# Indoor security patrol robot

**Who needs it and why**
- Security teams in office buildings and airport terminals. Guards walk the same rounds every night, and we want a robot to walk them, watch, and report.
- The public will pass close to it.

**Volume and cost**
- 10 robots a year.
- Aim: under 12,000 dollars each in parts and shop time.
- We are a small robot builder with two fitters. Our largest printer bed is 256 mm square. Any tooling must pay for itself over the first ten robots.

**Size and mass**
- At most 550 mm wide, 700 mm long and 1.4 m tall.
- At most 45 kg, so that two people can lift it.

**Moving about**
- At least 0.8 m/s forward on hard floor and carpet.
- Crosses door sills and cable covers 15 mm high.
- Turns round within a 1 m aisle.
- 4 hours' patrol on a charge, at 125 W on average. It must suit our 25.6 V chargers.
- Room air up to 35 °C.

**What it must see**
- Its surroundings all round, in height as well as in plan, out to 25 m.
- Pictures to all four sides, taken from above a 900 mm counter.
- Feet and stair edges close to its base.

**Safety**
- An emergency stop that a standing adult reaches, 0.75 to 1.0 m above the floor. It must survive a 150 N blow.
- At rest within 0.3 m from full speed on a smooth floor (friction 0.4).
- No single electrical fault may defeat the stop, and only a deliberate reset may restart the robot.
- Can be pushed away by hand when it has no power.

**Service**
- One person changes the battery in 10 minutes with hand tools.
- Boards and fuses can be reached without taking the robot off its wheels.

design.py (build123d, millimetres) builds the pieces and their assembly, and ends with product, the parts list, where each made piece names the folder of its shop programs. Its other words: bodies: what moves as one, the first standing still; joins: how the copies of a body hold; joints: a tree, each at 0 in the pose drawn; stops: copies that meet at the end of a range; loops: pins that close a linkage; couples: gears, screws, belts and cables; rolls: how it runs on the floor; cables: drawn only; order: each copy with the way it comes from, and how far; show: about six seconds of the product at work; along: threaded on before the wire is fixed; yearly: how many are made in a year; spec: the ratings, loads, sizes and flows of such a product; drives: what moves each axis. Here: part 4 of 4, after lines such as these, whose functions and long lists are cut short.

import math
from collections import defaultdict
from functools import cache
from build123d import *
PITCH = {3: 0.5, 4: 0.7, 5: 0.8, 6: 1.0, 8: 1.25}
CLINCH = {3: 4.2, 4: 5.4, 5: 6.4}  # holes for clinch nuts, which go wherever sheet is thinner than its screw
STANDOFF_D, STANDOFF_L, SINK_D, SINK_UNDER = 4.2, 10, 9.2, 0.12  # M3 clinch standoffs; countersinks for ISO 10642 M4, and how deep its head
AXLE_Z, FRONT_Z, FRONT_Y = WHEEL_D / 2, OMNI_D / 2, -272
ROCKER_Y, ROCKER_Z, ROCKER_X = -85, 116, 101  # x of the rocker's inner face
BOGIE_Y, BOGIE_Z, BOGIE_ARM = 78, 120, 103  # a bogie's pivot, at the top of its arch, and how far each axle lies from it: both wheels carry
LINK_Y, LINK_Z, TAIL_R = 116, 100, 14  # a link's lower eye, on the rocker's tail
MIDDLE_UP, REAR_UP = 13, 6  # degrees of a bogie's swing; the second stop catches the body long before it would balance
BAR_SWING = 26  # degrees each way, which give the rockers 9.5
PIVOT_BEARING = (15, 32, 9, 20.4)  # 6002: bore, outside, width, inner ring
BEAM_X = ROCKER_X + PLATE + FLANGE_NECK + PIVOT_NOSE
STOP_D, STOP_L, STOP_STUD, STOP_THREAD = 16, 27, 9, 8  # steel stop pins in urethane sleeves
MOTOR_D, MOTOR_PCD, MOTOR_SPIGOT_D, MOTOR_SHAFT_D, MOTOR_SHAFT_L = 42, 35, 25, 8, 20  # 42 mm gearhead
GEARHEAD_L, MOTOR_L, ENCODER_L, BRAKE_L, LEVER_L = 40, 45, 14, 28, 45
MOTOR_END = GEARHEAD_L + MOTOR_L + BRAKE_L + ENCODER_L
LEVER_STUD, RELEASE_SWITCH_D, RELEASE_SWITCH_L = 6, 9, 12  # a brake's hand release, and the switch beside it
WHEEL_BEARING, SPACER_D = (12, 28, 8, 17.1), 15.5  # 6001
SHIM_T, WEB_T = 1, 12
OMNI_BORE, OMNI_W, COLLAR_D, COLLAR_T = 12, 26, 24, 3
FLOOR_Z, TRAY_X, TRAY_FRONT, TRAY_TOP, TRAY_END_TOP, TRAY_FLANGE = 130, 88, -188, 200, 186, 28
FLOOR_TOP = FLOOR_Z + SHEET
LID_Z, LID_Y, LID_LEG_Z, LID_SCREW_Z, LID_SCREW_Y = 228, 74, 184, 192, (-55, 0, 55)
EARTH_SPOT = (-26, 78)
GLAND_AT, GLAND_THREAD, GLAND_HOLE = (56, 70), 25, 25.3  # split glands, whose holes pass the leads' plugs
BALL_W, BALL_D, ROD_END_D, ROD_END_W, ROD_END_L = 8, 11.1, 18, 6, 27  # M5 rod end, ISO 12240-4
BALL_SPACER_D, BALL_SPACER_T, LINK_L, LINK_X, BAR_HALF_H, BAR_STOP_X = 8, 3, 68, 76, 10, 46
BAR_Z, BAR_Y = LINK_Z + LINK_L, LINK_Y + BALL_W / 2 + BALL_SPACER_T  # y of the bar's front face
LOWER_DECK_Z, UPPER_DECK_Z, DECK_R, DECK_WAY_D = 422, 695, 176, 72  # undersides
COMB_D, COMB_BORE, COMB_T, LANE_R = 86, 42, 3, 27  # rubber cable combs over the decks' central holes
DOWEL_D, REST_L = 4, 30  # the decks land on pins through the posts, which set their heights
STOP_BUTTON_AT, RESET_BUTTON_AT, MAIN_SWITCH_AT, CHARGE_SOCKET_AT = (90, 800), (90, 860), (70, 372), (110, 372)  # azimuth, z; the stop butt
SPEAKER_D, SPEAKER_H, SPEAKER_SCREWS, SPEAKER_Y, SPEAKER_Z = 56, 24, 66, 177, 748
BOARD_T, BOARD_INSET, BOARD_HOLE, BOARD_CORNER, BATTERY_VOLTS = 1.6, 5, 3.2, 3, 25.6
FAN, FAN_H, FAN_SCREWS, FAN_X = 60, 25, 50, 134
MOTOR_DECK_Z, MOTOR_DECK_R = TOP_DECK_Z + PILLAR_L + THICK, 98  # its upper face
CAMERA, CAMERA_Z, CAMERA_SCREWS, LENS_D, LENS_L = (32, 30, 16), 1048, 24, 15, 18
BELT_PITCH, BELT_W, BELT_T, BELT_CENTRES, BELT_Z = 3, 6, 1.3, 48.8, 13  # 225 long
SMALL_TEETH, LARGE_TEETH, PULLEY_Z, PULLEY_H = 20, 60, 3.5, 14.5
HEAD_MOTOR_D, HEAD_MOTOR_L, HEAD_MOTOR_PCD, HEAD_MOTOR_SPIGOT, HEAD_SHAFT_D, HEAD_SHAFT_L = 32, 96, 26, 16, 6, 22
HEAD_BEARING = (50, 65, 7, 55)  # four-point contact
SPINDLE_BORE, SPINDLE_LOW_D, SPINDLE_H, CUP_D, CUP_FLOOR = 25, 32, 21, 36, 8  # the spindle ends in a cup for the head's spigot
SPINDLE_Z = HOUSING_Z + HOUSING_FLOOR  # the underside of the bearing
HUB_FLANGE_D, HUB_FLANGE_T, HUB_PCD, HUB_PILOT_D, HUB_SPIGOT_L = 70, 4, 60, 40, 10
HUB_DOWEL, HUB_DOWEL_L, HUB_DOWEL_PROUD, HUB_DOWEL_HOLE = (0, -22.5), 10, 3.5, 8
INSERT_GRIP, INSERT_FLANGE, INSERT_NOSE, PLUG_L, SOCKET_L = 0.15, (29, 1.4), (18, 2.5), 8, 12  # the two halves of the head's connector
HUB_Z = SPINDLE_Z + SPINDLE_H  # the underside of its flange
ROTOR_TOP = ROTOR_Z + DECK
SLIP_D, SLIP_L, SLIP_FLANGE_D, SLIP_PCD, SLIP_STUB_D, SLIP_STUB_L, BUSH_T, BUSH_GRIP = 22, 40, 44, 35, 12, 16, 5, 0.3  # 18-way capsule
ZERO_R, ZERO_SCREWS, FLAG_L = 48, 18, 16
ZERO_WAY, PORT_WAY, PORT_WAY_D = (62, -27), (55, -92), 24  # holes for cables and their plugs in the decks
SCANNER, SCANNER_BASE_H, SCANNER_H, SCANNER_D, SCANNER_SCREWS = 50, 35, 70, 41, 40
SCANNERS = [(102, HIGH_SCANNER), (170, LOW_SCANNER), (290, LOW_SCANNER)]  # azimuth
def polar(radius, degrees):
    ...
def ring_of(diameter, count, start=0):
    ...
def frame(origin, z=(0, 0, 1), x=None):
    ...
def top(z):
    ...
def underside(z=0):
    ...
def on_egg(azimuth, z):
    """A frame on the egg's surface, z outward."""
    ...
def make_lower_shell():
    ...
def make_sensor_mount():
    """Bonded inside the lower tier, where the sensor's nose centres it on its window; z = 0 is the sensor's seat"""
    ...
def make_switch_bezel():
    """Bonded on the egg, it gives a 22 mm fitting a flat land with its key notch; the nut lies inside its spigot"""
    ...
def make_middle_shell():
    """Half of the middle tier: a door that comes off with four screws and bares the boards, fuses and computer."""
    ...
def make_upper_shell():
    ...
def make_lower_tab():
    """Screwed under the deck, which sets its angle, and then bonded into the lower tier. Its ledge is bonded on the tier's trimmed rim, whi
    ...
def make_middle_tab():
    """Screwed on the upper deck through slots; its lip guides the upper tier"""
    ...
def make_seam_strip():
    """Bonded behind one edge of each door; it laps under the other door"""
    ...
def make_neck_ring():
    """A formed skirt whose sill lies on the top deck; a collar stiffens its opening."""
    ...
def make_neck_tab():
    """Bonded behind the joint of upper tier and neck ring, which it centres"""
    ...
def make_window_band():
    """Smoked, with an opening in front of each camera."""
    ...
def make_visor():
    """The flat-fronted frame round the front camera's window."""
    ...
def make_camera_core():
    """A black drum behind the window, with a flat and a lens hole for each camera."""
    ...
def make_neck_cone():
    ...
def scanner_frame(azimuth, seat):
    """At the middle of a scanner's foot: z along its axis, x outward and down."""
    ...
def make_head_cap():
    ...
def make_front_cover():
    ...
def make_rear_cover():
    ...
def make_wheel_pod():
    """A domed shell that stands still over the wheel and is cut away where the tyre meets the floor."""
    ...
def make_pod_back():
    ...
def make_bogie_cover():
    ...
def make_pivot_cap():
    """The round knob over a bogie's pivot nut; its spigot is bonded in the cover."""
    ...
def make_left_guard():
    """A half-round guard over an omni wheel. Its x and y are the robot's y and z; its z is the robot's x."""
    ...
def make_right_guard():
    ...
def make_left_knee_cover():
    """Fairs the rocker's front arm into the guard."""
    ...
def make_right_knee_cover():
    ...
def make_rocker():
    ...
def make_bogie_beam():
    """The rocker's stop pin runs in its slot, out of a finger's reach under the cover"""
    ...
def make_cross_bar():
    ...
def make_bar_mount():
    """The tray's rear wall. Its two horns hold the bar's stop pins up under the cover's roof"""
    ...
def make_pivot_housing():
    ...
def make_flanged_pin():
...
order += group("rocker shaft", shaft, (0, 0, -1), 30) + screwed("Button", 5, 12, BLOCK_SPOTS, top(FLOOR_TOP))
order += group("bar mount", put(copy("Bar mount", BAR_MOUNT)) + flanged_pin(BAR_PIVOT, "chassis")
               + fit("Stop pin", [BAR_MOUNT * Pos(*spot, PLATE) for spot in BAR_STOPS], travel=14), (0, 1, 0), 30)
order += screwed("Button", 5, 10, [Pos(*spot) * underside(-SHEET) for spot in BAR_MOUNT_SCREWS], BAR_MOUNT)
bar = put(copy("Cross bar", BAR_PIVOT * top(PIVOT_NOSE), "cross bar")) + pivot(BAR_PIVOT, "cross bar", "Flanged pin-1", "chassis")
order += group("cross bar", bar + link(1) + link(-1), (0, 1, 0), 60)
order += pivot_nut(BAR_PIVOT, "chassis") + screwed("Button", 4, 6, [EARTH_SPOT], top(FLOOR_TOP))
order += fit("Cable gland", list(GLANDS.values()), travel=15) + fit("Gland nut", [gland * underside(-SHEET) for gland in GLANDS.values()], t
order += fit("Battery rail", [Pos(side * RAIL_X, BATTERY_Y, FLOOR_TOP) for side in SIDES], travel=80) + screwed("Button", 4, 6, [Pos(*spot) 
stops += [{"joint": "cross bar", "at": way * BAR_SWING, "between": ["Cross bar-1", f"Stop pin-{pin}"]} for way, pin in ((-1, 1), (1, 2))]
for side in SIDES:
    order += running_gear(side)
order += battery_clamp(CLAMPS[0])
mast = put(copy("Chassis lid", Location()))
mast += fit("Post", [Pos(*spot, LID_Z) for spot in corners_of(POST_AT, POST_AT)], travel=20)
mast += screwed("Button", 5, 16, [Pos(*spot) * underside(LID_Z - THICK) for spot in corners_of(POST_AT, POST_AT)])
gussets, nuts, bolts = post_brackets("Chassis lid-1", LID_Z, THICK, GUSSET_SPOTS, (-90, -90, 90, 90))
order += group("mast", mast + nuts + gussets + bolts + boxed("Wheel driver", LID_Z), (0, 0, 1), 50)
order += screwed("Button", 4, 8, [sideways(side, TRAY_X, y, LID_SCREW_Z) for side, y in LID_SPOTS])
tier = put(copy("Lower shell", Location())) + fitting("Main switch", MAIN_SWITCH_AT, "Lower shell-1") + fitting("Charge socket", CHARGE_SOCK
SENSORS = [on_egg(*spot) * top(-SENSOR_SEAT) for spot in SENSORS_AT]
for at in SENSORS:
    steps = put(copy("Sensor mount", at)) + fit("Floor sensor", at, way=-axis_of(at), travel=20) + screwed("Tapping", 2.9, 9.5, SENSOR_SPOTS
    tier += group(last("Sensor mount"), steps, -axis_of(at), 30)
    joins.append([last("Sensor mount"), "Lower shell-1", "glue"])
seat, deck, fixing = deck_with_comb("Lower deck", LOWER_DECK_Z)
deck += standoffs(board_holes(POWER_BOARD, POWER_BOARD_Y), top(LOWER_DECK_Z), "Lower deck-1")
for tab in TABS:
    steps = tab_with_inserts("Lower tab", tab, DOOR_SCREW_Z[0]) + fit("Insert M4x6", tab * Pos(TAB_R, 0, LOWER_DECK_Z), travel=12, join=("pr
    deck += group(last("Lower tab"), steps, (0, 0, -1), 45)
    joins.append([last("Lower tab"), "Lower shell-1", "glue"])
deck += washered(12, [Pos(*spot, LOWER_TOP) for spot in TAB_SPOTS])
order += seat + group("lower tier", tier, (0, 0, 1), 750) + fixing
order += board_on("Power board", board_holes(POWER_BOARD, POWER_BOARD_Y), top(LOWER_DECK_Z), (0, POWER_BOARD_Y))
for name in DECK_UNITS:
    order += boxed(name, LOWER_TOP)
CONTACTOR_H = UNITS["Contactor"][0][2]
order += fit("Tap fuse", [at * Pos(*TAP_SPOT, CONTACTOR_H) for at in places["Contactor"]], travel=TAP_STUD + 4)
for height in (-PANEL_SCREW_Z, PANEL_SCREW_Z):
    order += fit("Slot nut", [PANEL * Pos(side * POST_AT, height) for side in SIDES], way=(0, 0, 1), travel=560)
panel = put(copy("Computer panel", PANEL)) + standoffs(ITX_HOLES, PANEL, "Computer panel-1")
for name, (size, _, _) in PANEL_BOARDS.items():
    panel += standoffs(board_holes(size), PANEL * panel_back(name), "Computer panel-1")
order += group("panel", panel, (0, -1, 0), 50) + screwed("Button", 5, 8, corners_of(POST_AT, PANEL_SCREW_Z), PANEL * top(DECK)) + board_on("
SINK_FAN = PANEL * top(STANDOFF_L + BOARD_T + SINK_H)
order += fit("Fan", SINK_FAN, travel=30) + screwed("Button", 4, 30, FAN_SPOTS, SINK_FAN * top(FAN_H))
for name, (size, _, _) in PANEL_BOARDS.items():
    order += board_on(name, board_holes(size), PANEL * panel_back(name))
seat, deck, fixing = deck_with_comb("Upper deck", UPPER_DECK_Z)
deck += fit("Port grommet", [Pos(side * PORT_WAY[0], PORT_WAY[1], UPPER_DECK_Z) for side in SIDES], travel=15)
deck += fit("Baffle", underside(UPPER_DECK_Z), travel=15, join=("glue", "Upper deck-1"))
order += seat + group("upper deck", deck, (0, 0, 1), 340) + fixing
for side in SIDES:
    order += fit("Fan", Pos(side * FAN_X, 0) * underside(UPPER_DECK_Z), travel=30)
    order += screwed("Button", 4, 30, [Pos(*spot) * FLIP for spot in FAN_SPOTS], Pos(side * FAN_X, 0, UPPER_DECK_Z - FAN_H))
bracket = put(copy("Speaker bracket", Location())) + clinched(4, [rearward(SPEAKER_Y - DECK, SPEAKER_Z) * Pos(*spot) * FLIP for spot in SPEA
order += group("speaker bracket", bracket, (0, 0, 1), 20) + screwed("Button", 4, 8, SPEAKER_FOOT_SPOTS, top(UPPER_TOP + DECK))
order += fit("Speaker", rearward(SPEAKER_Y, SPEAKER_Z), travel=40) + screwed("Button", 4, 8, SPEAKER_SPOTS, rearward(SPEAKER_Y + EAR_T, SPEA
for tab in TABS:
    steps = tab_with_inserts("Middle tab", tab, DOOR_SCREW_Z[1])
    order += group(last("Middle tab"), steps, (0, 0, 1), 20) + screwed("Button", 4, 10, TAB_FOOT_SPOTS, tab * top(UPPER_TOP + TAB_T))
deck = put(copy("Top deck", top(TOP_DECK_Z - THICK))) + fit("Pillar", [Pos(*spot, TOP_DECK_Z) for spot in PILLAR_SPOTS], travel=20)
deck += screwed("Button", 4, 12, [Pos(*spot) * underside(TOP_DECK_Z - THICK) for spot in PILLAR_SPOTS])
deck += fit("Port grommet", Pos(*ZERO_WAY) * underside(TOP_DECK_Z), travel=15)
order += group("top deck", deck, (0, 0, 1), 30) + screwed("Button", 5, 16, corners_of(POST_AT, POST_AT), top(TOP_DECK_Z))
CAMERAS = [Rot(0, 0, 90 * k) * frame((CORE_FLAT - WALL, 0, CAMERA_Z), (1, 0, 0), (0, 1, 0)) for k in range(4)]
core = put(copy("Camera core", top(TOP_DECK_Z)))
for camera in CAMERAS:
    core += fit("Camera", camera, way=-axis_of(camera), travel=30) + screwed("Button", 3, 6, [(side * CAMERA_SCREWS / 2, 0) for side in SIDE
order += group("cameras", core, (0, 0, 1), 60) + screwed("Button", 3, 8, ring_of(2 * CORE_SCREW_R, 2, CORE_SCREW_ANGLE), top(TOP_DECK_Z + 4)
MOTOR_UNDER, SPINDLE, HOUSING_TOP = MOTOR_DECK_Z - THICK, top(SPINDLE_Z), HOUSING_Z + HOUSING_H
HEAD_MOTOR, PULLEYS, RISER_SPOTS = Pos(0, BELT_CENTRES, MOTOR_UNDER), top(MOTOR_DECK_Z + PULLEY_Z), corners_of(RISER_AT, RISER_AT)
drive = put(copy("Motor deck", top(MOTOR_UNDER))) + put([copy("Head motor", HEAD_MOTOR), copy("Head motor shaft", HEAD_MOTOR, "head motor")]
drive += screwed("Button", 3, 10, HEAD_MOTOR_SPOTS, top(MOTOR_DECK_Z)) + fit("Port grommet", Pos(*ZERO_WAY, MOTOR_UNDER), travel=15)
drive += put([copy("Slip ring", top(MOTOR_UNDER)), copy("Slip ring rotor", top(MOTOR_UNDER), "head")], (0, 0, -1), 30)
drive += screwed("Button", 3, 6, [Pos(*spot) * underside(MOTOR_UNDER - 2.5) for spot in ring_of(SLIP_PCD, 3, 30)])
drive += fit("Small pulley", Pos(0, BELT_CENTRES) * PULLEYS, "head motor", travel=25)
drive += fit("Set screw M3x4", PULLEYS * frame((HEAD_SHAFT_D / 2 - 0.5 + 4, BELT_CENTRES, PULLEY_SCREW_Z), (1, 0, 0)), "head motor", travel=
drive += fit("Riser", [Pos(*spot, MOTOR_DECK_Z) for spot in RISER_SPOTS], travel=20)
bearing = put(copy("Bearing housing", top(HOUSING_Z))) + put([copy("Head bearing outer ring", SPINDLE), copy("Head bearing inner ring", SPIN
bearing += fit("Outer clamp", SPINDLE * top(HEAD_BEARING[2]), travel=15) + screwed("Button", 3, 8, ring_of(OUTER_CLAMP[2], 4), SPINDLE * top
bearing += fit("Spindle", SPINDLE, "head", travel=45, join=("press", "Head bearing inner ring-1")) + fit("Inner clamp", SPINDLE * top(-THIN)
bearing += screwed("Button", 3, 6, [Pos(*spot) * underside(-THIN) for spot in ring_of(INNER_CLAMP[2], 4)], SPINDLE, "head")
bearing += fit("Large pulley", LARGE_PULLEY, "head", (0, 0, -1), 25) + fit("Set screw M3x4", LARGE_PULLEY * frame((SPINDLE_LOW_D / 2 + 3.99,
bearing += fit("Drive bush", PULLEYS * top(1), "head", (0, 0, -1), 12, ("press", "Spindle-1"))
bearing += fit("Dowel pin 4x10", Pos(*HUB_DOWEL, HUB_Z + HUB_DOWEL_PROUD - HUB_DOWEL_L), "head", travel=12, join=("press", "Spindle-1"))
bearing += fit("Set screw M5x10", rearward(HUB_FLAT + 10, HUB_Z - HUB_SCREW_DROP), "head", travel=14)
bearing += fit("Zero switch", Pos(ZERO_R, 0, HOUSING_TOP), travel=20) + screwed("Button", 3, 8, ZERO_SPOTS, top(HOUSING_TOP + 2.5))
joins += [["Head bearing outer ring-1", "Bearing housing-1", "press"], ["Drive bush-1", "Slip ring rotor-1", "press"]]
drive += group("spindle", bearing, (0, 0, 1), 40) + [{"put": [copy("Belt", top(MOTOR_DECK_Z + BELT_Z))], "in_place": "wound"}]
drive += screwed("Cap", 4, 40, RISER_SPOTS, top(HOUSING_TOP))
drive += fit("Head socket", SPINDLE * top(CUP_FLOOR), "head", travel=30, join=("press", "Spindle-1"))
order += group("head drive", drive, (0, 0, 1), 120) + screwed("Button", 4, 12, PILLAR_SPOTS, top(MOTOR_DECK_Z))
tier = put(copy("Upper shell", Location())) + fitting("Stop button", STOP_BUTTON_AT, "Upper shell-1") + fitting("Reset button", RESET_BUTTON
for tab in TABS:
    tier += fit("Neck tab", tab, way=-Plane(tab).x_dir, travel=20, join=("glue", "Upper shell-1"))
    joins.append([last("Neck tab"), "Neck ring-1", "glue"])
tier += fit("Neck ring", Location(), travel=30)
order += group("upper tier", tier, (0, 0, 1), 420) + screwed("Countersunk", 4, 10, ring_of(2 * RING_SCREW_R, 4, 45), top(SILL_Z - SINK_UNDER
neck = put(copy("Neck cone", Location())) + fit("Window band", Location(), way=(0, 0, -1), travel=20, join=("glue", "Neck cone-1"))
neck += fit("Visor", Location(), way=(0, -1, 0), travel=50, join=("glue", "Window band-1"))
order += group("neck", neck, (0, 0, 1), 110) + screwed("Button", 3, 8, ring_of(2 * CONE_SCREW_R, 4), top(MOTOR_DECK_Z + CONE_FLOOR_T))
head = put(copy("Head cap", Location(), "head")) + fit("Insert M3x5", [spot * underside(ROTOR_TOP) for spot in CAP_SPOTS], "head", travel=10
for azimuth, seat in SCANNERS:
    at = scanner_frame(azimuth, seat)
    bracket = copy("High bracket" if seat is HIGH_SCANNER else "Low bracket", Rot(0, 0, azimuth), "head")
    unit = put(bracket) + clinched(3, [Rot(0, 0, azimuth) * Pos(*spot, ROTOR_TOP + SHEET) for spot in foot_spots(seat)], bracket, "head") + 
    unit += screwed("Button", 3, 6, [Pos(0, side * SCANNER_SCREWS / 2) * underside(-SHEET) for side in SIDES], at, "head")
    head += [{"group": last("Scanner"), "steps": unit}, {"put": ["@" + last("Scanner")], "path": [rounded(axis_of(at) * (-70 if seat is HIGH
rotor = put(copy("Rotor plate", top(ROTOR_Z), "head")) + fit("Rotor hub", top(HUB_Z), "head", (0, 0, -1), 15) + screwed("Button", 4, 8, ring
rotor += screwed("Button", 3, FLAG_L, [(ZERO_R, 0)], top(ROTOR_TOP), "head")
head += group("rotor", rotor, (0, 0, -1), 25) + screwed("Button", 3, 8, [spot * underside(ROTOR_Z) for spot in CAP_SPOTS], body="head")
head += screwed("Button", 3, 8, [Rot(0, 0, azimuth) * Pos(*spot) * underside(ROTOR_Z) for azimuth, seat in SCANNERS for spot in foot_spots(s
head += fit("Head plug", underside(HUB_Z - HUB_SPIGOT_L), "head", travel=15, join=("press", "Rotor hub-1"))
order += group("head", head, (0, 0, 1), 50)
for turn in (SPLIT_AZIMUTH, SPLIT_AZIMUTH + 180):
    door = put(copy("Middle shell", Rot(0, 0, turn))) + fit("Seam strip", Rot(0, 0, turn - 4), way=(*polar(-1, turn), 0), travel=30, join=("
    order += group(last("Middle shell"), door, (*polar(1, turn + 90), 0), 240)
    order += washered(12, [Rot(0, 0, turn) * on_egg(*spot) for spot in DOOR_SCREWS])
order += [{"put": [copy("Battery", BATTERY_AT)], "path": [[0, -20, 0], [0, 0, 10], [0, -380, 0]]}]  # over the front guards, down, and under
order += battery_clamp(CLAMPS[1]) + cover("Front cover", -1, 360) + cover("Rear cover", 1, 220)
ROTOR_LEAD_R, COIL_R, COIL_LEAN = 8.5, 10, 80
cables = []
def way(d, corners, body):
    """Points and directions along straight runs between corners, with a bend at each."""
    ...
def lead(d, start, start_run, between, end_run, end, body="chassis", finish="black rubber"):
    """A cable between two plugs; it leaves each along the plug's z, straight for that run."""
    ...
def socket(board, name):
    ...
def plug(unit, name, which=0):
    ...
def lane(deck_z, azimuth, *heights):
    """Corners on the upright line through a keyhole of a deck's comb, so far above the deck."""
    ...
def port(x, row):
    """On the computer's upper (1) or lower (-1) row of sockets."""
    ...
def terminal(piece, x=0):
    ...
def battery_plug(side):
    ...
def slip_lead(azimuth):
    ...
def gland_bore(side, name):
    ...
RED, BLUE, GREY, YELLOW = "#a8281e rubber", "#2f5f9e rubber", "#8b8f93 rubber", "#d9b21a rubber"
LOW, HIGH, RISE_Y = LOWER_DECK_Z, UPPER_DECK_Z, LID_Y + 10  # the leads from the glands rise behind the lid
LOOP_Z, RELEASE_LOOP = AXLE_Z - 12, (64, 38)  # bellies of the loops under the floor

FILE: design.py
# each wheel's lead hangs in a loop from its motor to a gland in the floor, so that bogie and rocker can swing
for k, (side, hand) in enumerate(SIDES.items()):
    for name, toward, belly, channel in (("middle", 1, (42, 34), k + 1), ("rear", -1, (30, 110), 2 - k)):
        wheel, bore = wheels[f"{hand} {name} wheel"], gland_bore(side, name)
        outlet = (wheel["at"] * top(ENCODER_L / 2 - MOTOR_END)).position + Vector(0, toward * MOTOR_PLUG_R, 0)
        inlet = plug("Wheel driver", f"motor {channel}", k).position
        corners = [(*bore, FLOOR_Z - 10), (*bore, FLOOR_Z + 36), (inlet.X, RISE_Y, LID_Z - 16), (inlet.X, RISE_Y, inlet.Z + 26), (inlet.X, inlet.Y, inlet.Z + 26), inlet]
        cables.append({"d": 6, "finish": "black rubber", "through": [
            [wheel["on"], rounded(outlet), [0, toward, 0]], [wheel["on"], [side * belly[0], belly[1], LOOP_Z], [0, toward, 0]], *way(6, corners, "chassis")]})
    lead(3, Pos(side * (FAN_X - 14), -FAN / 2, UPPER_DECK_Z - 12) * Rot(90, 0, 0), 62, [], 25, port(side * 66, 1))
lead(3, SINK_FAN * frame((20, FAN / 2, FAN_H / 2), (0, 1, 0)), 72, [], 22, port(20, 1))
# the two release switches of a bogie lie in series; their lead hangs as deep as the motors', under the brake lever, and shares their gland
for (side, hand), azimuth in zip(SIDES.items(), (270, 225)):
    bogie, bore = f"{hand} bogie", gland_bore(side, "brakes")
    middle, rear = (wheels[f"{hand} {name} wheel"]["switch"].position for name in ("middle", "rear"))
    cables.append({"d": 3, "finish": YELLOW, "through": way(3, [middle + (0, 0, 2), middle + (0, 30, 2), (side * 56, 90, AXLE_Z), rear + (0, -42, 4), rear + (0, -16, 0), rear], bogie)})
    inlet = socket("Safety board", f"{hand} brakes").position
    corners = [(*bore, FLOOR_Z - 10), (*bore, 176), (side * 6, bore[1], 190), (side * 6, RISE_Y, 206), (side * 6, RISE_Y, 300), (side * 6, -14, 325),
               *lane(LOW, azimuth, -50, 60), (inlet.X, -22, inlet.Z - 40), (inlet.X, -22, inlet.Z), inlet]
    cables.append({"d": 3, "finish": YELLOW, "through": [
        [bogie, rounded(middle + (0, 0, -2)), [0, 1, 0]], [bogie, [side * RELEASE_LOOP[0], RELEASE_LOOP[1], LOOP_Z], [0, 1, 0]], *way(3, corners, "chassis")]})
for sensor, between, x in zip(SENSORS, (lane(LOW, 292.5, -30, 24), [*lane(LOW, 67.5, -30, 34), (0, -10, 452)]), (4, -21)):
    lead(3, sensor * SENSOR_PLUG * top(SMALL_PLUG[2]), 30, between, 52, port(x, -1), finish=GREY)
# supply
lead(7, battery_plug(1), 100, [(40, 40, 350)], 40, terminal("Main switch", -4), finish=RED)
lead(5, battery_plug(-1), 100, [(-40, 40, 350)], 40, terminal("Charge socket", 4), finish=RED)
lead(7, terminal("Main switch", 4), 16, [(-4, 100, 388), *lane(LOW, 135, -34, 68)], 44, socket("Power board", "battery"), finish=RED)
lead(7, socket("Power board", "drives"), 66, [], 30, plug("Contactor", "in"), finish=RED)
lead(7, plug("Contactor", "out 1"), 60, [], 60, plug("Contactor", "in", 1), finish=RED)
lead(6, plug("Contactor", "out 1", 1), 44, [(26, 80, 526), *lane(LOW, 45, 104, -60)], 50, plug("Wheel driver", "power", 0), finish=RED)
lead(6, plug("Contactor", "out 2", 1), 28, [(-34, 76, 510), *lane(LOW, 180, 88, -60)], 50, plug("Wheel driver", "power", 1), finish=RED)
lead(5, socket("Power board", "converter"), 30, [(50, 80, 480), (110, 80, 490)], 30, plug("Converter", "in"), finish=RED)
lead(4, socket("Power board", "safety"), 130, [], 90, socket("Safety board", "supply"), finish=RED)
lead(4, socket("Safety board", "head"), 18, [], 18, socket("Head board", "supply"), finish=RED)
lead(5, plug("Converter", "out"), 22, [], 28, plug("Fuse block", "in"))
lead(5, plug("Fuse block", "computer"), 12, [], 12, port(60, -1))
lead(4, plug("Fuse block", "network"), 42, [(98, -34, 500), (40, -42, 474), (-40, -46, 470), (-100, -36, 490)], 36, plug("Network switch", "supply"))
lead(4, plug("Fuse block", "radio"), 20, [], 26, plug("Radio", "supply"))
lead(4, plug("Fuse block", "scanners"), 58, [(100, -20, 580), (75, 0, 660), *lane(HIGH, 0, -35, 220)], 50, slip_lead(20))
lead(2, plug("Wheel driver", "power", 1) * Pos(4.8, 0), 12, [(-26, RISE_Y, 265), (-26, RISE_Y + 6, 230), (-22, RISE_Y + 6, 185)], 22, Pos(EARTH_SPOT[0] + 4.5, EARTH_SPOT[1], FLOOR_TOP), finish="#4f9a3a rubber")
# stop circuit
lead(4, terminal("Stop button"), 70, lane(HIGH, 90, 45, -23), 18, socket("Safety board", "stop"), finish=YELLOW)
lead(4, terminal("Reset button"), 60, lane(HIGH, 112.5, 105, -23), 18, socket("Safety board", "reset"), finish=YELLOW)
for k, between in enumerate(([(-90, 126, 590)], [(56, 144, 570)])):
    lead(5, socket("Safety board", f"contactor {k + 1}"), 134, between, 26, plug("Contactor", "control", k), finish=YELLOW)
    lead(2, places["Tap fuse"][k] * top(TAP_FUSE_L), 10, [], 33, plug("Contactor", "control", k) * Pos(-4, 0), finish=RED)
lead(4, socket("Safety board", "tilt"), 60, [], 60, plug("Tilt switch", "contact"), finish=YELLOW)
lead(4, socket("Safety board", "drivers"), 30, [*lane(LOW, 90, 128, -56), (-40, 14, 310)], 26, plug("Wheel driver", "safe 1", 1), finish=YELLOW)
lead(3, plug("Wheel driver", "safe 2", 1), 14, [], 14, plug("Wheel driver", "safe 1", 0), finish=YELLOW)
lead(4, socket("Safety board", "charger"), 50, [*lane(LOW, 112.5, 148, -62), (-20, 76, 368)], 22, terminal("Charge socket", -4), finish=YELLOW)
lead(3, socket("Safety board", "computer"), 20, [(-41, -33, 450)], 48, port(-36, -1), finish=GREY)
# data
lead(4, battery_plug(0), 60, [], 26, plug("Wheel driver", "bus 1", 1), finish=GREY)
lead(4, plug("Wheel driver", "bus 1", 0), 20, [], 20, plug("Wheel driver", "bus 2", 1), finish=GREY)
lead(4, plug("Wheel driver", "bus 2", 0), 30, [(27, -14, 310), *lane(LOW, 0, -40, 30)], 46, port(30, -1), finish=GREY)
lead(3.5, plug("Inertial unit", "data"), 14, [], 14, port(-63, -1), finish=GREY)
lead(5, plug("Network switch", "computer"), 24, [(-112, -80, 474), (-84, -82, 452)], 46, port(-49, -1), finish=BLUE)
lead(5, plug("Network switch", "radio"), 40, [(-124, -122, 484)], 28, plug("Radio", "data"), finish=BLUE)
for k, (azimuth, seat) in enumerate(((157.5, 125), (180, 180), (202.5, 235)), 1):
    lead(6, plug("Network switch", f"scanner {k}"), 130, [(-75, polar(LANE_R, azimuth)[1], HIGH - 35), *lane(HIGH, azimuth, -35, 220)], 50, slip_lead(seat), finish=BLUE)
lead(3, places["Speaker"][0] * underside(-SPEAKER_H), 30, [(40, 60, 770), (40, -70, 770)], 112, port(50, 1))
# head and cameras
lead(5, socket("Head board", "motor"), 34, lane(HIGH, 315, -60, 120), 50, HEAD_MOTOR * underside(-HEAD_MOTOR_L - PLUG[2]))
lead(3, socket("Head board", "sync"), 22, [(26, -30, 570), *lane(HIGH, 270, -70, 160)], 60, slip_lead(300), finish=GREY)
lead(3, socket("Head board", "zero"), 40, [*lane(HIGH, 225, -95, 80), (0, -42, 810), (34, -36, 860), (*ZERO_WAY, 920), (*ZERO_WAY, HOUSING_TOP + 2)], 14,
     frame((ZERO_R + 6.5, 0, HOUSING_TOP + 2), (1, 0, 0)), finish=GREY)
lead(3, socket("Head board", "computer"), 14, [(-9, -39, 458)], 40, port(-9, -1), finish=GREY)
for camera, x, between in zip(CAMERAS, (60, -50, -60, -55), ([(88, -92, 860)], [(-40, 20, 900), (-32, -100, 816)], [(-88, -92, 860)], [])):
    lead(3.5, camera * CAMERA_PLUG * top(SMALL_PLUG[2]), 67, between, 120, port(x, 1), finish=GREY)
cables.append({"d": 6, "finish": GREY, "through": [["head", [0, 0, z], [0, 0, 1]] for z in rounded((MOTOR_UNDER + SLIP_STUB_L, SPINDLE_Z + CUP_FLOOR - SOCKET_L))]})


def coiled(start, leave):
    """Points and directions of a lead that rises from the head's plug, leans over into a coil, and leaves it above the rotor plate at that azimuth."""
    back, step = HUB_Z - HUB_SPIGOT_L + PLUG_L, 6
    stations, turn, z, lean = [["head", rounded((*polar(ROTOR_LEAD_R, start), back)), [0, 0, 1]]], start, back + 11, 0
    while z < ROTOR_TOP + 30 or not 20 < (turn - leave) % 360 < 65:
        up, along = polar(1, lean)
        stations.append(["head", rounded((*polar(COIL_R, turn), z)), rounded((*polar(along, turn + 90), up))])
        onward = min(lean + COIL_LEAN / 6, COIL_LEAN)
        up, along = polar(step, (lean + onward) / 2)
        turn, z, lean = turn + math.degrees(along / COIL_R), z + up, onward
    return stations


# the scanners' leads lie coiled in the head, so that they reach out through the hub to be latched into the plug before it is pushed home
for k, (azimuth, seat) in enumerate(SCANNERS):
    inlet = scanner_frame(azimuth, seat) * Pos(SCANNER_PLUG_X, 0) * underside(-SMALL_PLUG[2])
    cables.append({"d": 3, "finish": "black rubber", "through": [*coiled(260 + 120 * k, azimuth - 90), ["head", rounded(inlet.position), rounded(-axis_of(inlet))]]})


def copies_of(name, piece):
    return [place * piece for place in places[name]]


if __name__ == "__main__":
    assembly = Compound(children=[
        *copies_of("Chassis tray", make_chassis_tray()),  # Chassis tray
        *copies_of("Shaft block", make_shaft_block()),  # Shaft block
        *copies_of("Rocker shaft", make_rocker_shaft()),  # Rocker shaft
        *copies_of("Bar mount", make_bar_mount()),  # Bar mount
        *copies_of("Pivot pin", make_pivot_pin()),  # Pivot pin
        *copies_of("Flanged pin", make_flanged_pin()),  # Flanged pin
        *copies_of("Cross bar", make_cross_bar()),  # Cross bar
        *copies_of("Pivot housing", make_pivot_housing()),  # Pivot housing
        *copies_of("Bearing spacer", make_bearing_spacer()),  # Bearing spacer
        *copies_of("Pivot spacer", make_pivot_spacer()),  # Pivot spacer
        *copies_of("Pivot washer", make_pivot_washer()),  # Pivot washer
        *copies_of("Rocker", make_rocker()),  # Rocker
        *copies_of("Axle collar", make_axle_collar()),  # Axle collar
        *copies_of("Left guard", make_left_guard()),  # Left guard
        *copies_of("Left knee cover", make_left_knee_cover()),  # Left knee cover
        *copies_of("Bogie beam", make_bogie_beam()),  # Bogie beam
        *copies_of("Bogie cover", make_bogie_cover()),  # Bogie cover
        *copies_of("Pivot cap", make_pivot_cap()),  # Pivot cap
        *copies_of("Motor cup", make_motor_cup()),  # Motor cup
        *copies_of("Wheel axle", make_wheel_axle()),  # Wheel axle
        *copies_of("Wheel carrier", make_wheel_carrier()),  # Wheel carrier
        *copies_of("Pod back", make_pod_back()),  # Pod back
        *copies_of("Wheel hub", make_wheel_hub()),  # Wheel hub
        *copies_of("Tyre", make_tyre()),  # Tyre
        *copies_of("Wheel pod", make_wheel_pod()),  # Wheel pod
        *copies_of("Motor plate", make_motor_plate()),  # Motor plate
        *copies_of("Link rod", make_link_rod()),  # Link rod
        *copies_of("Link post", make_link_post()),  # Link post
        *copies_of("Ball spacer", make_ball_spacer()),  # Ball spacer
        *copies_of("Right guard", make_right_guard()),  # Right guard
        *copies_of("Right knee cover", make_right_knee_cover()),  # Right knee cover
        *copies_of("Battery pad", make_battery_pad()),  # Battery pad
        *copies_of("Battery rail", make_battery_rail()),  # Battery rail
        *copies_of("Battery clamp", make_battery_clamp()),  # Battery clamp
        *copies_of("Chassis lid", make_chassis_lid()),  # Chassis lid
        *copies_of("Post", make_post()),  # Post
        *copies_of("Rear cover", make_rear_cover()),  # Rear cover
        *copies_of("Lower shell", make_lower_shell()),  # Lower shell
        *copies_of("Lower tab", make_lower_tab()),  # Lower tab
        *copies_of("Sensor mount", make_sensor_mount()),  # Sensor mount
        *copies_of("Switch bezel", make_switch_bezel()),  # Switch bezel
        *copies_of("Lower deck", make_lower_deck()),  # Lower deck
        *copies_of("Cable comb", make_cable_comb()),  # Cable comb
        *copies_of("Power board", make_power_board()),  # Power board
        *copies_of("Computer panel", make_computer_panel()),  # Computer panel
        *copies_of("Head board", make_head_board()),  # Head board
        *copies_of("Safety board", make_safety_board()),  # Safety board
        *copies_of("Upper deck", make_upper_deck()),  # Upper deck
        *copies_of("Baffle", make_baffle()),  # Baffle
        *copies_of("Speaker bracket", make_speaker_bracket()),  # Speaker bracket
        *copies_of("Middle tab", make_middle_tab()),  # Middle tab
        *copies_of("Top deck", make_top_deck()),  # Top deck
        *copies_of("Pillar", make_pillar()),  # Pillar
        *copies_of("Camera core", make_camera_core()),  # Camera core
        *copies_of("Motor deck", make_motor_deck()),  # Motor deck
        *copies_of("Riser", make_riser()),  # Riser
        *copies_of("Bearing housing", make_bearing_housing()),  # Bearing housing
        *copies_of("Outer clamp", make_outer_clamp()),  # Outer clamp
        *copies_of("Spindle", make_spindle()),  # Spindle

        *copies_of("Inner clamp", make_inner_clamp()),  # Inner clamp
        *copies_of("Drive bush", make_drive_bush()),  # Drive bush
        *copies_of("Upper shell", make_upper_shell()),  # Upper shell
        *copies_of("Neck ring", make_neck_ring()),  # Neck ring
        *copies_of("Neck tab", make_neck_tab()),  # Neck tab
        *copies_of("Window band", make_window_band()),  # Window band
        *copies_of("Visor", make_visor()),  # Visor
        *copies_of("Neck cone", make_neck_cone()),  # Neck cone
        *copies_of("Head cap", make_head_cap()),  # Head cap
        *copies_of("High bracket", make_high_bracket()),  # High bracket
        *copies_of("Low bracket", make_low_bracket()),  # Low bracket
        *copies_of("Rotor plate", make_rotor_plate()),  # Rotor plate
        *copies_of("Rotor hub", make_rotor_hub()),  # Rotor hub
        *copies_of("Middle shell", make_middle_shell()),  # Middle shell
        *copies_of("Seam strip", make_seam_strip()),  # Seam strip
        *copies_of("Front cover", make_front_cover()),  # Front cover
        *copies_of("Clinch nut M4", clinch_nut(4)),  # Clinch nut M4
        *copies_of("Set screw M5x6", set_screw(5, 6)),  # Set screw M5x6
        *copies_of("Set screw M5x10", set_screw(5, 10)),  # Set screw M5x10
        *copies_of("Dowel pin 4x10", dowel(HUB_DOWEL_L)),  # Dowel pin 4x10
        *copies_of("Dowel pin 4x30", dowel(REST_L)),  # Dowel pin 4x30
        *copies_of("Large washer M6", plain_ring(6.4, 18, 0, 1.6)),  # Large washer M6
        *copies_of("Large washer M4", plain_ring(4.3, 12, 0, 1)),  # Large washer M4
        *copies_of("Stop pin", make_stop_pin()),  # Stop pin
        *copies_of("Pivot bearing outer ring", outer_ring(PIVOT_BEARING)),  # Pivot bearing outer ring
        *copies_of("Pivot bearing inner ring", inner_ring(PIVOT_BEARING)),  # Pivot bearing inner ring
        *copies_of("Lock nut M8", nut(8, 13, 6.8, 2.4)),  # Lock nut M8
        *copies_of("Cable gland", make_cable_gland()),  # Cable gland
        *copies_of("Gland nut", nut(GLAND_THREAD, 32, 6)),  # Gland nut
        *copies_of("Floor sensor", make_floor_sensor()),  # Floor sensor
        *copies_of("Omni wheel bearing", plain_ring(OMNI_BORE, 16, 0, OMNI_W)),  # Omni wheel bearing
        *copies_of("Omni rollers", make_omni_rollers()),  # Omni rollers
        *copies_of("Omni wheel", make_omni_wheel()),  # Omni wheel
        *copies_of("Omni bolt", make_omni_bolt()),  # Omni bolt
        *copies_of("Braked wheel motor", make_wheel_motor()),  # Braked wheel motor
        *copies_of("Braked wheel motor shaft", keyed_shaft()),  # Braked wheel motor shaft
        *copies_of("Brake lever", make_brake_lever()),  # Brake lever
        *copies_of("Release switch", make_release_switch()),  # Release switch
        *copies_of("Wheel bearing outer ring", outer_ring(WHEEL_BEARING)),  # Wheel bearing outer ring
        *copies_of("Wheel bearing inner ring", inner_ring(WHEEL_BEARING)),  # Wheel bearing inner ring
        *copies_of("Shim", plain_ring(12.1, 17, 0, SHIM_T)),  # Shim
        *copies_of("Key", make_key()),  # Key
        *copies_of("Large washer M5", plain_ring(5.3, 15, 0, 1.2)),  # Large washer M5
        *copies_of("Thin nut M5", nut(5, 8, 2.7)),  # Thin nut M5
        *copies_of("Rod end", make_rod_end()),  # Rod end
        *copies_of("Rod end ball", make_rod_end_ball()),  # Rod end ball
        *copies_of("Clinch nut M5", clinch_nut(5)),  # Clinch nut M5
        *copies_of("Corner bracket", make_corner_bracket()),  # Corner bracket
        *copies_of("Slot nut", make_slot_nut()),  # Slot nut
        *copies_of("Wheel driver", boxed_unit("Wheel driver")),  # Wheel driver
        *copies_of("Main switch", make_main_switch()),  # Main switch
        *copies_of("Ring nut", nut(22, 27, 8)),  # Ring nut
        *copies_of("Charge socket", make_charge_socket()),  # Charge socket
        *copies_of("Insert M4x6", plain_ring(4, 5, -6, 0)),  # Insert M4x6
        *copies_of("Standoff M3x10", plain_ring(3, STANDOFF_D, 0, STANDOFF_L)),  # Standoff M3x10
        *copies_of("Contactor", boxed_unit("Contactor")),  # Contactor
        *copies_of("Tap fuse", make_tap_fuse()),  # Tap fuse
        *copies_of("Tilt switch", boxed_unit("Tilt switch")),  # Tilt switch
        *copies_of("Inertial unit", boxed_unit("Inertial unit")),  # Inertial unit
        *copies_of("Converter", boxed_unit("Converter")),  # Converter
        *copies_of("Fuse block", boxed_unit("Fuse block")),  # Fuse block
        *copies_of("Network switch", boxed_unit("Network switch")),  # Network switch
        *copies_of("Radio", boxed_unit("Radio")),  # Radio
        *copies_of("Computer", make_computer()),  # Computer
        *copies_of("Port grommet", grommet(PORT_WAY_D)),  # Port grommet
        *copies_of("Fan", make_fan()),  # Fan
        *copies_of("Speaker", make_speaker()),  # Speaker
        *copies_of("Camera", make_camera()),  # Camera
        *copies_of("Head motor", make_head_motor()),  # Head motor
        *copies_of("Head motor shaft", flatted_shaft(HEAD_SHAFT_D, HEAD_SHAFT_L, HEAD_SHAFT_D / 2 - 0.5)),  # Head motor shaft
        *copies_of("Slip ring", make_slip_ring()),  # Slip ring
        *copies_of("Slip ring rotor", plain_ring(0, SLIP_STUB_D, -7.9, SLIP_STUB_L)),  # Slip ring rotor
        *copies_of("Head socket", make_head_socket()),  # Head socket
        *copies_of("Head plug", make_head_plug()),  # Head plug
        *copies_of("Small pulley", pulley(SMALL_TEETH, HEAD_SHAFT_D, 14)),  # Small pulley
        *copies_of("Set screw M3x4", set_screw(3, 4)),  # Set screw M3x4
        *copies_of("Head bearing outer ring", outer_ring(HEAD_BEARING)),  # Head bearing outer ring
        *copies_of("Head bearing inner ring", inner_ring(HEAD_BEARING)),  # Head bearing inner ring
        *copies_of("Large pulley", pulley(LARGE_TEETH, SPINDLE_LOW_D, 42)),  # Large pulley
        *copies_of("Zero switch", make_zero_switch()),  # Zero switch
        *copies_of("Belt", make_belt()),  # Belt
        *copies_of("Stop button", make_stop_button()),  # Stop button
        *copies_of("Reset button", make_reset_button()),  # Reset button
        *copies_of("Insert M3x5", plain_ring(3, 4, -5, 0)),  # Insert M3x5
        *copies_of("Clinch nut M3", clinch_nut(3)),  # Clinch nut M3
        *copies_of("Scanner", make_scanner()),  # Scanner
        *copies_of("Battery", make_battery()),  # Battery
        *copies_of("Button screw M3x10", screw("ISO7380", 3, 10)),  # Button screw M3x10
        *copies_of("Button screw M3x16", screw("ISO7380", 3, 16)),  # Button screw M3x16
        *copies_of("Button screw M3x6", screw("ISO7380", 3, 6)),  # Button screw M3x6
        *copies_of("Button screw M3x8", screw("ISO7380", 3, 8)),  # Button screw M3x8
        *copies_of("Button screw M4x10", screw("ISO7380", 4, 10)),  # Button screw M4x10
        *copies_of("Button screw M4x12", screw("ISO7380", 4, 12)),  # Button screw M4x12
        *copies_of("Button screw M4x30", screw("ISO7380", 4, 30)),  # Button screw M4x30
        *copies_of("Button screw M4x6", screw("ISO7380", 4, 6)),  # Button screw M4x6
        *copies_of("Button screw M4x8", screw("ISO7380", 4, 8)),  # Button screw M4x8
        *copies_of("Button screw M5x10", screw("ISO7380", 5, 10)),  # Button screw M5x10
        *copies_of("Button screw M5x12", screw("ISO7380", 5, 12)),  # Button screw M5x12
        *copies_of("Button screw M5x16", screw("ISO7380", 5, 16)),  # Button screw M5x16
        *copies_of("Button screw M5x20", screw("ISO7380", 5, 20)),  # Button screw M5x20
        *copies_of("Button screw M5x8", screw("ISO7380", 5, 8)),  # Button screw M5x8
        *copies_of("Button screw M6x12", screw("ISO7380", 6, 12)),  # Button screw M6x12
        *copies_of("Cap screw M4x12", screw("ISO4762", 4, 12)),  # Cap screw M4x12
        *copies_of("Cap screw M4x40", screw("ISO4762", 4, 40)),  # Cap screw M4x40
        *copies_of("Cap screw M4x60", screw("ISO4762", 4, 60)),  # Cap screw M4x60
        *copies_of("Cap screw M5x16", screw("ISO4762", 5, 16)),  # Cap screw M5x16
        *copies_of("Cap screw M5x40", screw("ISO4762", 5, 40)),  # Cap screw M5x40
        *copies_of("Countersunk screw M4x10", sunk_screw(10)),  # Countersunk screw M4x10
        *copies_of("Countersunk screw M4x12", sunk_screw(12)),  # Countersunk screw M4x12
        *copies_of("Tapping screw", screw("TAPPING", 2.9, 9.5)),  # Tapping screw
    ])


# ================================================================ the product
WHITE, GLOSS_BLACK, MATT_BLACK = "#e9e8e2 paint", "#17191b paint", "#2b302f paint"
POD_GREY, KNEE_GREY, HULL_GREY = "#7b858b paint", "#62686b paint", "#454a51 paint"
BLACK_ANODISED, ALUMINIUM = "#1f2124 anodised", "aluminium"
AL, AL_SHEET, STEEL = "aluminium 6061-T6", "aluminium 5052-H32", "stainless steel 303"


def made(material, finish, *names):
    return {name: {"folder": name.lower().replace(" ", "_"), "material": material, "finish": finish} for name in names}


def bought(what, finish, material, grams, threads=None):
    return {"bought": what, "finish": finish, "material": material, "grams": grams, **({"threads": threads} if threads else {})}


def tapped(size, spots, z0, z1, male=False, pitch=None):
    return [{"male": male, "d": size, "pitch": pitch or PITCH[size], "from": rounded((*spot, z0)), "to": rounded((*spot, z1))} for spot in spots]


def pair(spacing):
    return [(way * spacing / 2, 0) for way in (-1, 1)]


def pulley_thread(bore, boss):
    return [{"male": False, "d": 3, "pitch": PITCH[3], "from": [boss / 2, 0, PULLEY_SCREW_Z], "to": [bore / 2, 0, PULLEY_SCREW_Z]}]


BRAKED = "brushless DC motor 42 mm, 24 V 40 W, with 25:1 planetary gearhead, keyed shaft, encoder and spring-applied brake with latching hand release"
HEAD_SERVO = "DC servo gearmotor 32 mm, 24 V 20 W, 3.75:1, with encoder of 4,000 counts"
OMNI, SLIP, THIN_BEARING = "omni wheel 140 mm, double row, with ball bearings", "capsule slip ring 22 mm, 18 ways, 2 A, for three 100 Mbit links, with flying leads", "four-point contact ball bearing 50 x 65 x 7"
CONNECTOR = "round blind-mating connector, 20 spring contacts, 2 A, for 100 Mbit links, with keyed push-in bodies of 25 mm"
ROD_END, FITTING_THREAD = "rod end M5 female, ISO 12240-4", tapped(22, [(0, 0)], -FITTING_KEY[2], -14, True, 1)

pieces = {
    **made("ABS", WHITE, "Lower shell", "Middle shell", "Upper shell"),
    **made("ABS", "white plastic", "Lower tab", "Middle tab", "Neck tab", "Sensor mount", "Switch bezel"),
    **made("PETG", "white plastic", "Seam strip"),
    **made("ABS", GLOSS_BLACK, "Neck ring"),
    **made("PC", "#15191b plastic", "Window band"),
    **made("PETG", WHITE, "Head cap"),
    **made("PETG", MATT_BLACK, "Neck cone", "Visor"),
    **made("PETG", "black plastic", "Camera core"),
    **made("PETG", HULL_GREY, "Front cover", "Rear cover"),
    **made("PETG", POD_GREY, "Wheel pod", "Pod back", "Bogie cover", "Pivot cap", "Left guard", "Right guard"),
    **made("PETG", KNEE_GREY, "Left knee cover", "Right knee cover"),
    **made("rubber NR", "black rubber", "Tyre"),
    **made("rubber EPDM", "black rubber", "Cable comb", "Drive bush"),
    **made("foam", "black rubber", "Battery pad", "Baffle"),
    **made(AL, BLACK_ANODISED, "Rocker", "Bogie beam", "Cross bar", "Bar mount", "Top deck", "Motor deck", "Rotor plate", "Pivot housing", "Motor cup", "Motor plate"),
    **made(AL, ALUMINIUM, "Lower deck", "Upper deck", "Battery rail", "Shaft block", "Wheel carrier", "Wheel hub", "Bearing spacer", "Pivot spacer", "Pillar", "Riser", "Bearing housing", "Spindle", "Rotor hub"),
    **made("steel DC01", "#33363a paint", "Chassis tray"),
    **made(AL_SHEET, BLACK_ANODISED, "Battery clamp"),
    **made(AL_SHEET, ALUMINIUM, "Chassis lid", "Computer panel", "Speaker bracket", "Low bracket", "High bracket"),
    **made("aluminium 6063-T6", ALUMINIUM, "Post"),
    **made("stainless steel 304", "stainless steel", "Outer clamp", "Inner clamp"),
    **made(STEEL, "stainless steel", "Pivot washer", "Wheel axle"),
    **made("steel C45", "blackened steel", "Rocker shaft", "Pivot pin", "Flanged pin"),
    **made("brass C360", "brass", "Link rod", "Link post", "Ball spacer", "Axle collar"),
    **made("FR4", "green", "Power board", "Safety board", "Head board"),
    **{name: {"bought": f"{standard} {'' if standard == 'TAPPING' else 'M'}{size}x{length}"} for name, (standard, size, length) in screws.items()},
    **{f"Set screw {size}": {"bought": f"ISO4026 {size}"} for size in ("M3x4", "M5x6", "M5x10")},
    **{f"Dowel pin {size}": {"bought": f"ISO2338 {size}"} for size in ("4x10", "4x30")},
    **{f"{kind} bearing {ring} ring": {"bought": f"BEARING {number}"} for kind, number in (("Pivot", 6002), ("Wheel", 6001)) for ring in ("inner", "outer")},
    "Lock nut M8": {"bought": "ISO7040 M8"}, "Thin nut M5": {"bought": "ISO4035 M5"},
    **{f"Clinch nut M{size}": {"bought": f"CLINCH M{size}"} for size in CLINCH}, "Standoff M3x10": {"bought": "STANDOFF M3x10"},
    "Cable gland": bought("split cable gland M25 x 1.5 with a seal for two leads of 6 mm and one of 3 mm", "black plastic", "PA6", 20, tapped(GLAND_THREAD, [(0, 0)], 0, -GLAND_THREAD_L, True, 1.5)),
    "Gland nut": bought("lock nut M25 x 1.5", "black plastic", "PA6", 3, tapped(GLAND_THREAD, [(0, 0)], 0, 6, pitch=1.5)),
    "Insert M3x5": {"bought": "INSERT M3x5"}, "Insert M4x6": {"bought": "INSERT M4x6"},
    "Large washer M4": bought("large washer ISO 7093 M4", "zinc steel", "steel", 0.8),
    "Large washer M5": bought("large washer ISO 7093 M5", "zinc steel", "steel", 1.4),
    "Large washer M6": bought("large washer ISO 7093 M6", "zinc steel", "steel", 2.8),
    "Shim": bought("shim ring 12 x 17 x 1", "steel", "steel", 0.9),
    "Key": bought("parallel key DIN 6885 A 4 x 4 x 10", "steel", "steel", 1.1),
    "Port grommet": bought("rubber grommet for a 24 mm hole in 5 mm plate", "black rubber", "rubber", 3),
    "Ring nut": bought("panel nut M22 x 1", "black plastic", "PA6", 2.5, tapped(22, [(0, 0)], 0, 8, pitch=1)),
    "Stop pin": bought("stop pin 16 x 27, urethane sleeve on a hardened 12 mm core, M8 stud", "black rubber", "steel", 30, tapped(STOP_THREAD, [(0, 0)], 0, -STOP_STUD, True)),
    "Rod end": bought(ROD_END, "brass", "steel", 15, [{"male": False, "d": 5, "pitch": PITCH[5], "from": [ROD_END_L, 0, 0], "to": [ROD_END_L - 12, 0, 0]}]),
    "Rod end ball": bought(ROD_END, "steel", "steel", 3),
    "Corner bracket": bought("corner bracket 28 x 28 x 20 for 20 mm profile", ALUMINIUM, "aluminium", 12),
    "Slot nut": bought("slot nut M5 with spring ball, for a 6 mm slot", "zinc steel", "steel", 2.3, tapped(5, [(0, 0)], -0.6, -5)),
    "Braked wheel motor": bought(BRAKED, "black paint", "steel", 1090, tapped(4, ring_of(MOTOR_PCD, 4), 0, -8) + [
        {"male": False, "d": size, "pitch": PITCH[size], "from": rounded(seat.position), "to": rounded((seat * top(-LEVER_STUD - 1)).position)}
        for size, seat in ((4, LEVER_SEAT), (5, RELEASE_SEAT))]),
    "Release switch": bought("sealed plunger switch M5 for a brake's hand release, break contact, 30 V 1 A", "yellow plastic", "PBT", 5, tapped(5, [(0, 0)], 0, -LEVER_STUD, True)),
    "Brake lever": bought(BRAKED, "red paint", "steel", 12, tapped(4, [(0, 0)], 0, -LEVER_STUD, True)),
    "Braked wheel motor shaft": bought(BRAKED, "steel", "steel", 10),
    "Omni wheel": bought(OMNI, "#3c3e40 paint", "aluminium", 340),
    "Omni rollers": bought(OMNI, "#2c2d30 rubber", "rubber", 130),
    "Omni bolt": bought(OMNI, "brass", "brass", 7),
    "Omni wheel bearing": bought(OMNI, "steel", "steel", 18),
    "Battery": bought("LiFePO4 battery 25.6 V 20 Ah with protection board, charge gauge on CAN, thermistor, 30 A fuse and a charging port fused at 10 A", "#1d2126 plastic", "ABS", 5500),
    "Wheel driver": bought("dual brushless motor driver 24 V 2 x 6 A, CAN, with safe torque off and two separately fed brake outputs", "#b3302a paint", "aluminium", 140),
    "Contactor": bought("DC contactor 24 V 30 A with a mirror contact and a 6 A auxiliary contact", "black plastic", "PA6", 190, tapped(4, [TAP_SPOT], CONTACTOR_H, CONTACTOR_H - TAP_STUD - 1)),
    "Tap fuse": bought("fuse holder on an M4 stud, with a slow 2 A fuse 5 x 20", "#c0281e plastic", "PA6", 6, tapped(4, [(0, 0)], 0, -TAP_STUD, True)),
    "Tilt switch": bought("gyro-compensated two-axis tilt switch 24 V 0.5 W, whose 1 A contact opens beyond 10 degrees or without supply", "#d9b21a paint", "aluminium", 40),
    "Inertial unit": bought("inertial sensor unit, USB 5 V", "#d9731a paint", "aluminium", 20),
    "Converter": bought("DC-DC converter 24 V to 12 V 120 W", ALUMINIUM, "aluminium", 290),
    "Fuse block": bought("covered fuse block for four blade fuses, 12 V: 5, 2, 1 and 1 A", "black plastic", "PBT", 60),
    "Floor sensor": bought("time-of-flight depth sensor, 8 x 8 zones, 60 degrees, 2 m, USB 5 V", "black plastic", "PC", 10),
    "Network switch": bought("Ethernet switch 12 V 3 W, 5 ports", "#33475e paint", "steel", 180),
    "Radio": bought("wireless access point 12 V 3 W", "white plastic", "ABS", 70),
    "Computer": bought("mini-ITX computer 12 V 35 W with heat sink for a 60 mm fan, CAN port and audio amplifier", "#39424a paint", "aluminium", 900,
                       tapped(4, FAN_SPOTS, BOARD_T + SINK_H, BOARD_T + SINK_H - SINK_TAP)),
    "Fan": bought("fan 60 x 60 x 25, 12 V 1.5 W", "black plastic", "PBT", 65),
    "Speaker": bought("loudspeaker 56 mm, 8 ohm 3 W", "black paint", "steel", 110),
    "Stop button": bought("emergency stop button 22 mm, 40 mm head, latching, two channels, 24 V 3 A", "red plastic", "PA6", 50, FITTING_THREAD),
    "Reset button": bought("flush push button 22 mm, momentary, changeover contact, 24 V 3 A", "#2f5f9e plastic", "PA6", 25, FITTING_THREAD),
    "Main switch": bought("main switch 22 mm, latching, 30 V 25 A", "black plastic", "PA6", 40, FITTING_THREAD),
    "Charge socket": bought("charging socket 22 mm, keyed, 30 V 10 A, with a contact that the plug opens", "black plastic", "PA6", 25, FITTING_THREAD),
    "Camera": bought("USB camera 5 V 1 W with wide-angle lens", "#6b6a66 paint", "aluminium", 45, tapped(3, pair(CAMERA_SCREWS), 0, -6)),
    "Head motor": bought(HEAD_SERVO, "steel", "steel", 330, tapped(3, ring_of(HEAD_MOTOR_PCD, 2), 0, -7)),
    "Head motor shaft": bought(HEAD_SERVO, "steel", "steel", 6),
    "Small pulley": bought("timing pulley 3M, 20 teeth, 6 bore", ALUMINIUM, "aluminium", 9, pulley_thread(HEAD_SHAFT_D, 14)),
    "Large pulley": bought("timing pulley 3M, 60 teeth, 32 bore", ALUMINIUM, "aluminium", 55, pulley_thread(SPINDLE_LOW_D, 42)),
    "Belt": bought("timing belt 225-3M-6", "black rubber", "rubber", 4),
    "Slip ring": bought(SLIP, "black plastic", "PA6", 45),
    "Slip ring rotor": bought(SLIP, "black plastic", "PA6", 10),
    "Head socket": bought(CONNECTOR, "black plastic", "PBT", 10),
    "Head plug": bought(CONNECTOR, "black plastic", "PBT", 10),
    "Head bearing outer ring": bought(THIN_BEARING, "steel", "steel", 32),
    "Head bearing inner ring": bought(THIN_BEARING, "steel", "steel", 20),
    "Zero switch": bought("slotted optical switch 5 V", "black plastic", "PC", 3),
    "Scanner": bought("2D laser scanner 270 degrees, 30 m, 40 Hz, Ethernet, 12 V 4 W", "#2f3836 plastic", "PC", 130, tapped(3, [(0, x) for x, _ in pair(SCANNER_SCREWS)], 0, 6)),
}

ACROSS = [1, 0, 0]
# The floor, under the robot's weight, sets the cross bar and the bogies
# Rockers and links have no stops of their own: the cross bar's hold the rockers to about 10 degrees each way and the rod ends to 8
joints = [{"name": "cross bar", "type": "hinge", "on": "chassis", "moves": "cross bar", "at": [0, BAR_Y, BAR_Z], "axis": [0, 1, 0],
           "range": [-BAR_SWING, BAR_SWING], "holds_by": "load"}]
loops = []
for side, hand in SIDES.items():
    joints += [
        {"name": f"{hand} rocker", "type": "hinge", "on": "chassis", "moves": f"{hand} rocker", "at": [side * ROCKER_X, ROCKER_Y, ROCKER_Z], "axis": ACROSS},
        {"name": f"{hand} bogie", "type": "hinge", "on": f"{hand} rocker", "moves": f"{hand} bogie", "at": [side * BEAM_X, BOGIE_Y, BOGIE_Z], "axis": ACROSS,
         "range": [-MIDDLE_UP, REAR_UP], "holds_by": "load"},
        {"name": f"{hand} link", "type": "ball", "on": f"{hand} rocker", "moves": f"{hand} link", "at": [side * LINK_X, LINK_Y, LINK_Z], "axis": [0, 0, 1]}]
    loops.append({"type": "ball", "between": [f"{hand} link", "cross bar"], "at": [side * LINK_X, LINK_Y, BAR_Z], "axis": [0, 1, 0]})
joints += [{"name": name, "type": "hinge", "on": wheel["on"], "moves": name, "at": rounded(wheel["at"].position), "axis": ACROSS} for name, wheel in wheels.items()]
joints += [{"name": "head", "type": "hinge", "on": "chassis", "moves": "head", "at": [0, 0, SPINDLE_Z], "axis": [0, 0, 1]},
           {"name": "head motor", "type": "hinge", "on": "chassis", "moves": "head motor", "at": [0, BELT_CENTRES, MOTOR_DECK_Z], "axis": [0, 0, 1]}]

product = {
    "name": "Security patrol robot",
    "yearly": 10,
    "pieces": pieces,
    "bodies": dict(bodies),
    "joins": joins,
    "joints": joints,
    "loops": loops,
    "stops": stops,
    "couples": [{"follows": "head motor", "drive": "head", "between": ["Small pulley-1", "Large pulley-1"], "belt": "Belt-1"}],
    # Wheels: 0.10 N m at 3,750 rpm through 25:1 at 80% give 2 N m and 1 m/s; 0.25 N m at 5 A give 5 N m.
    # The front, middle and rear pairs carry 87, 142 and 140 N. Four brakes stop it from 1 m/s in 0.21 m on a floor of friction 0.4; at 0.6 it climbs a step of 20.
    # Held back at a table's height it rears, and would balance on its rear wheels at 28 degrees; the tilt switch drops the drives and shuts the brakes at 10.
    # Head: 0.055 N m an ampere through 3.75:1 and 3:1 at 85% give 0.5 N m at the rated 1 A, and 1 N m at the bridge's limit of 2 A.
    "drives": [*({"joint": name, "by": wheel["motor"], "rated": 2, "peak": 5, "speed": 900, "brake": True} for name, wheel in wheels.items() if "motor" in wheel),
               {"joint": "head", "by": ["Head motor-1", "Head motor shaft-1"], "rated": 0.5, "peak": 1, "speed": 264, "brake": False}],
    "rolls": {"along": [0, -1, 0], "wheels": [[name, *wheel["tyres"]] for name, wheel in wheels.items()]},
    "cables": cables,
    "order": order,
    "show": [{"move": {"head": 270}, "seconds": 1.2},
             {"move": {"roll": 600, "head": 720}, "seconds": 2, "steady": True},
             {"move": {"roll": 0, "head": 1440}, "seconds": 2.8, "steady": True}],
    "spec": {"grams": 40000, "size": [475, 600, 1250], "volts": BATTERY_VOLTS, "watts": 125, "run_hours": 4,
             "loads": [{"on": "Stop button-1", "newtons": 150, "way": rounded(-axis_of(on_egg(*STOP_BUTTON_AT))), "at": rounded(on_egg(*STOP_BUTTON_AT).position)},
                       {"joint": "left rear wheel", "newton_metres": 5}, {"joint": "head", "newton_metres": 1}]},
}
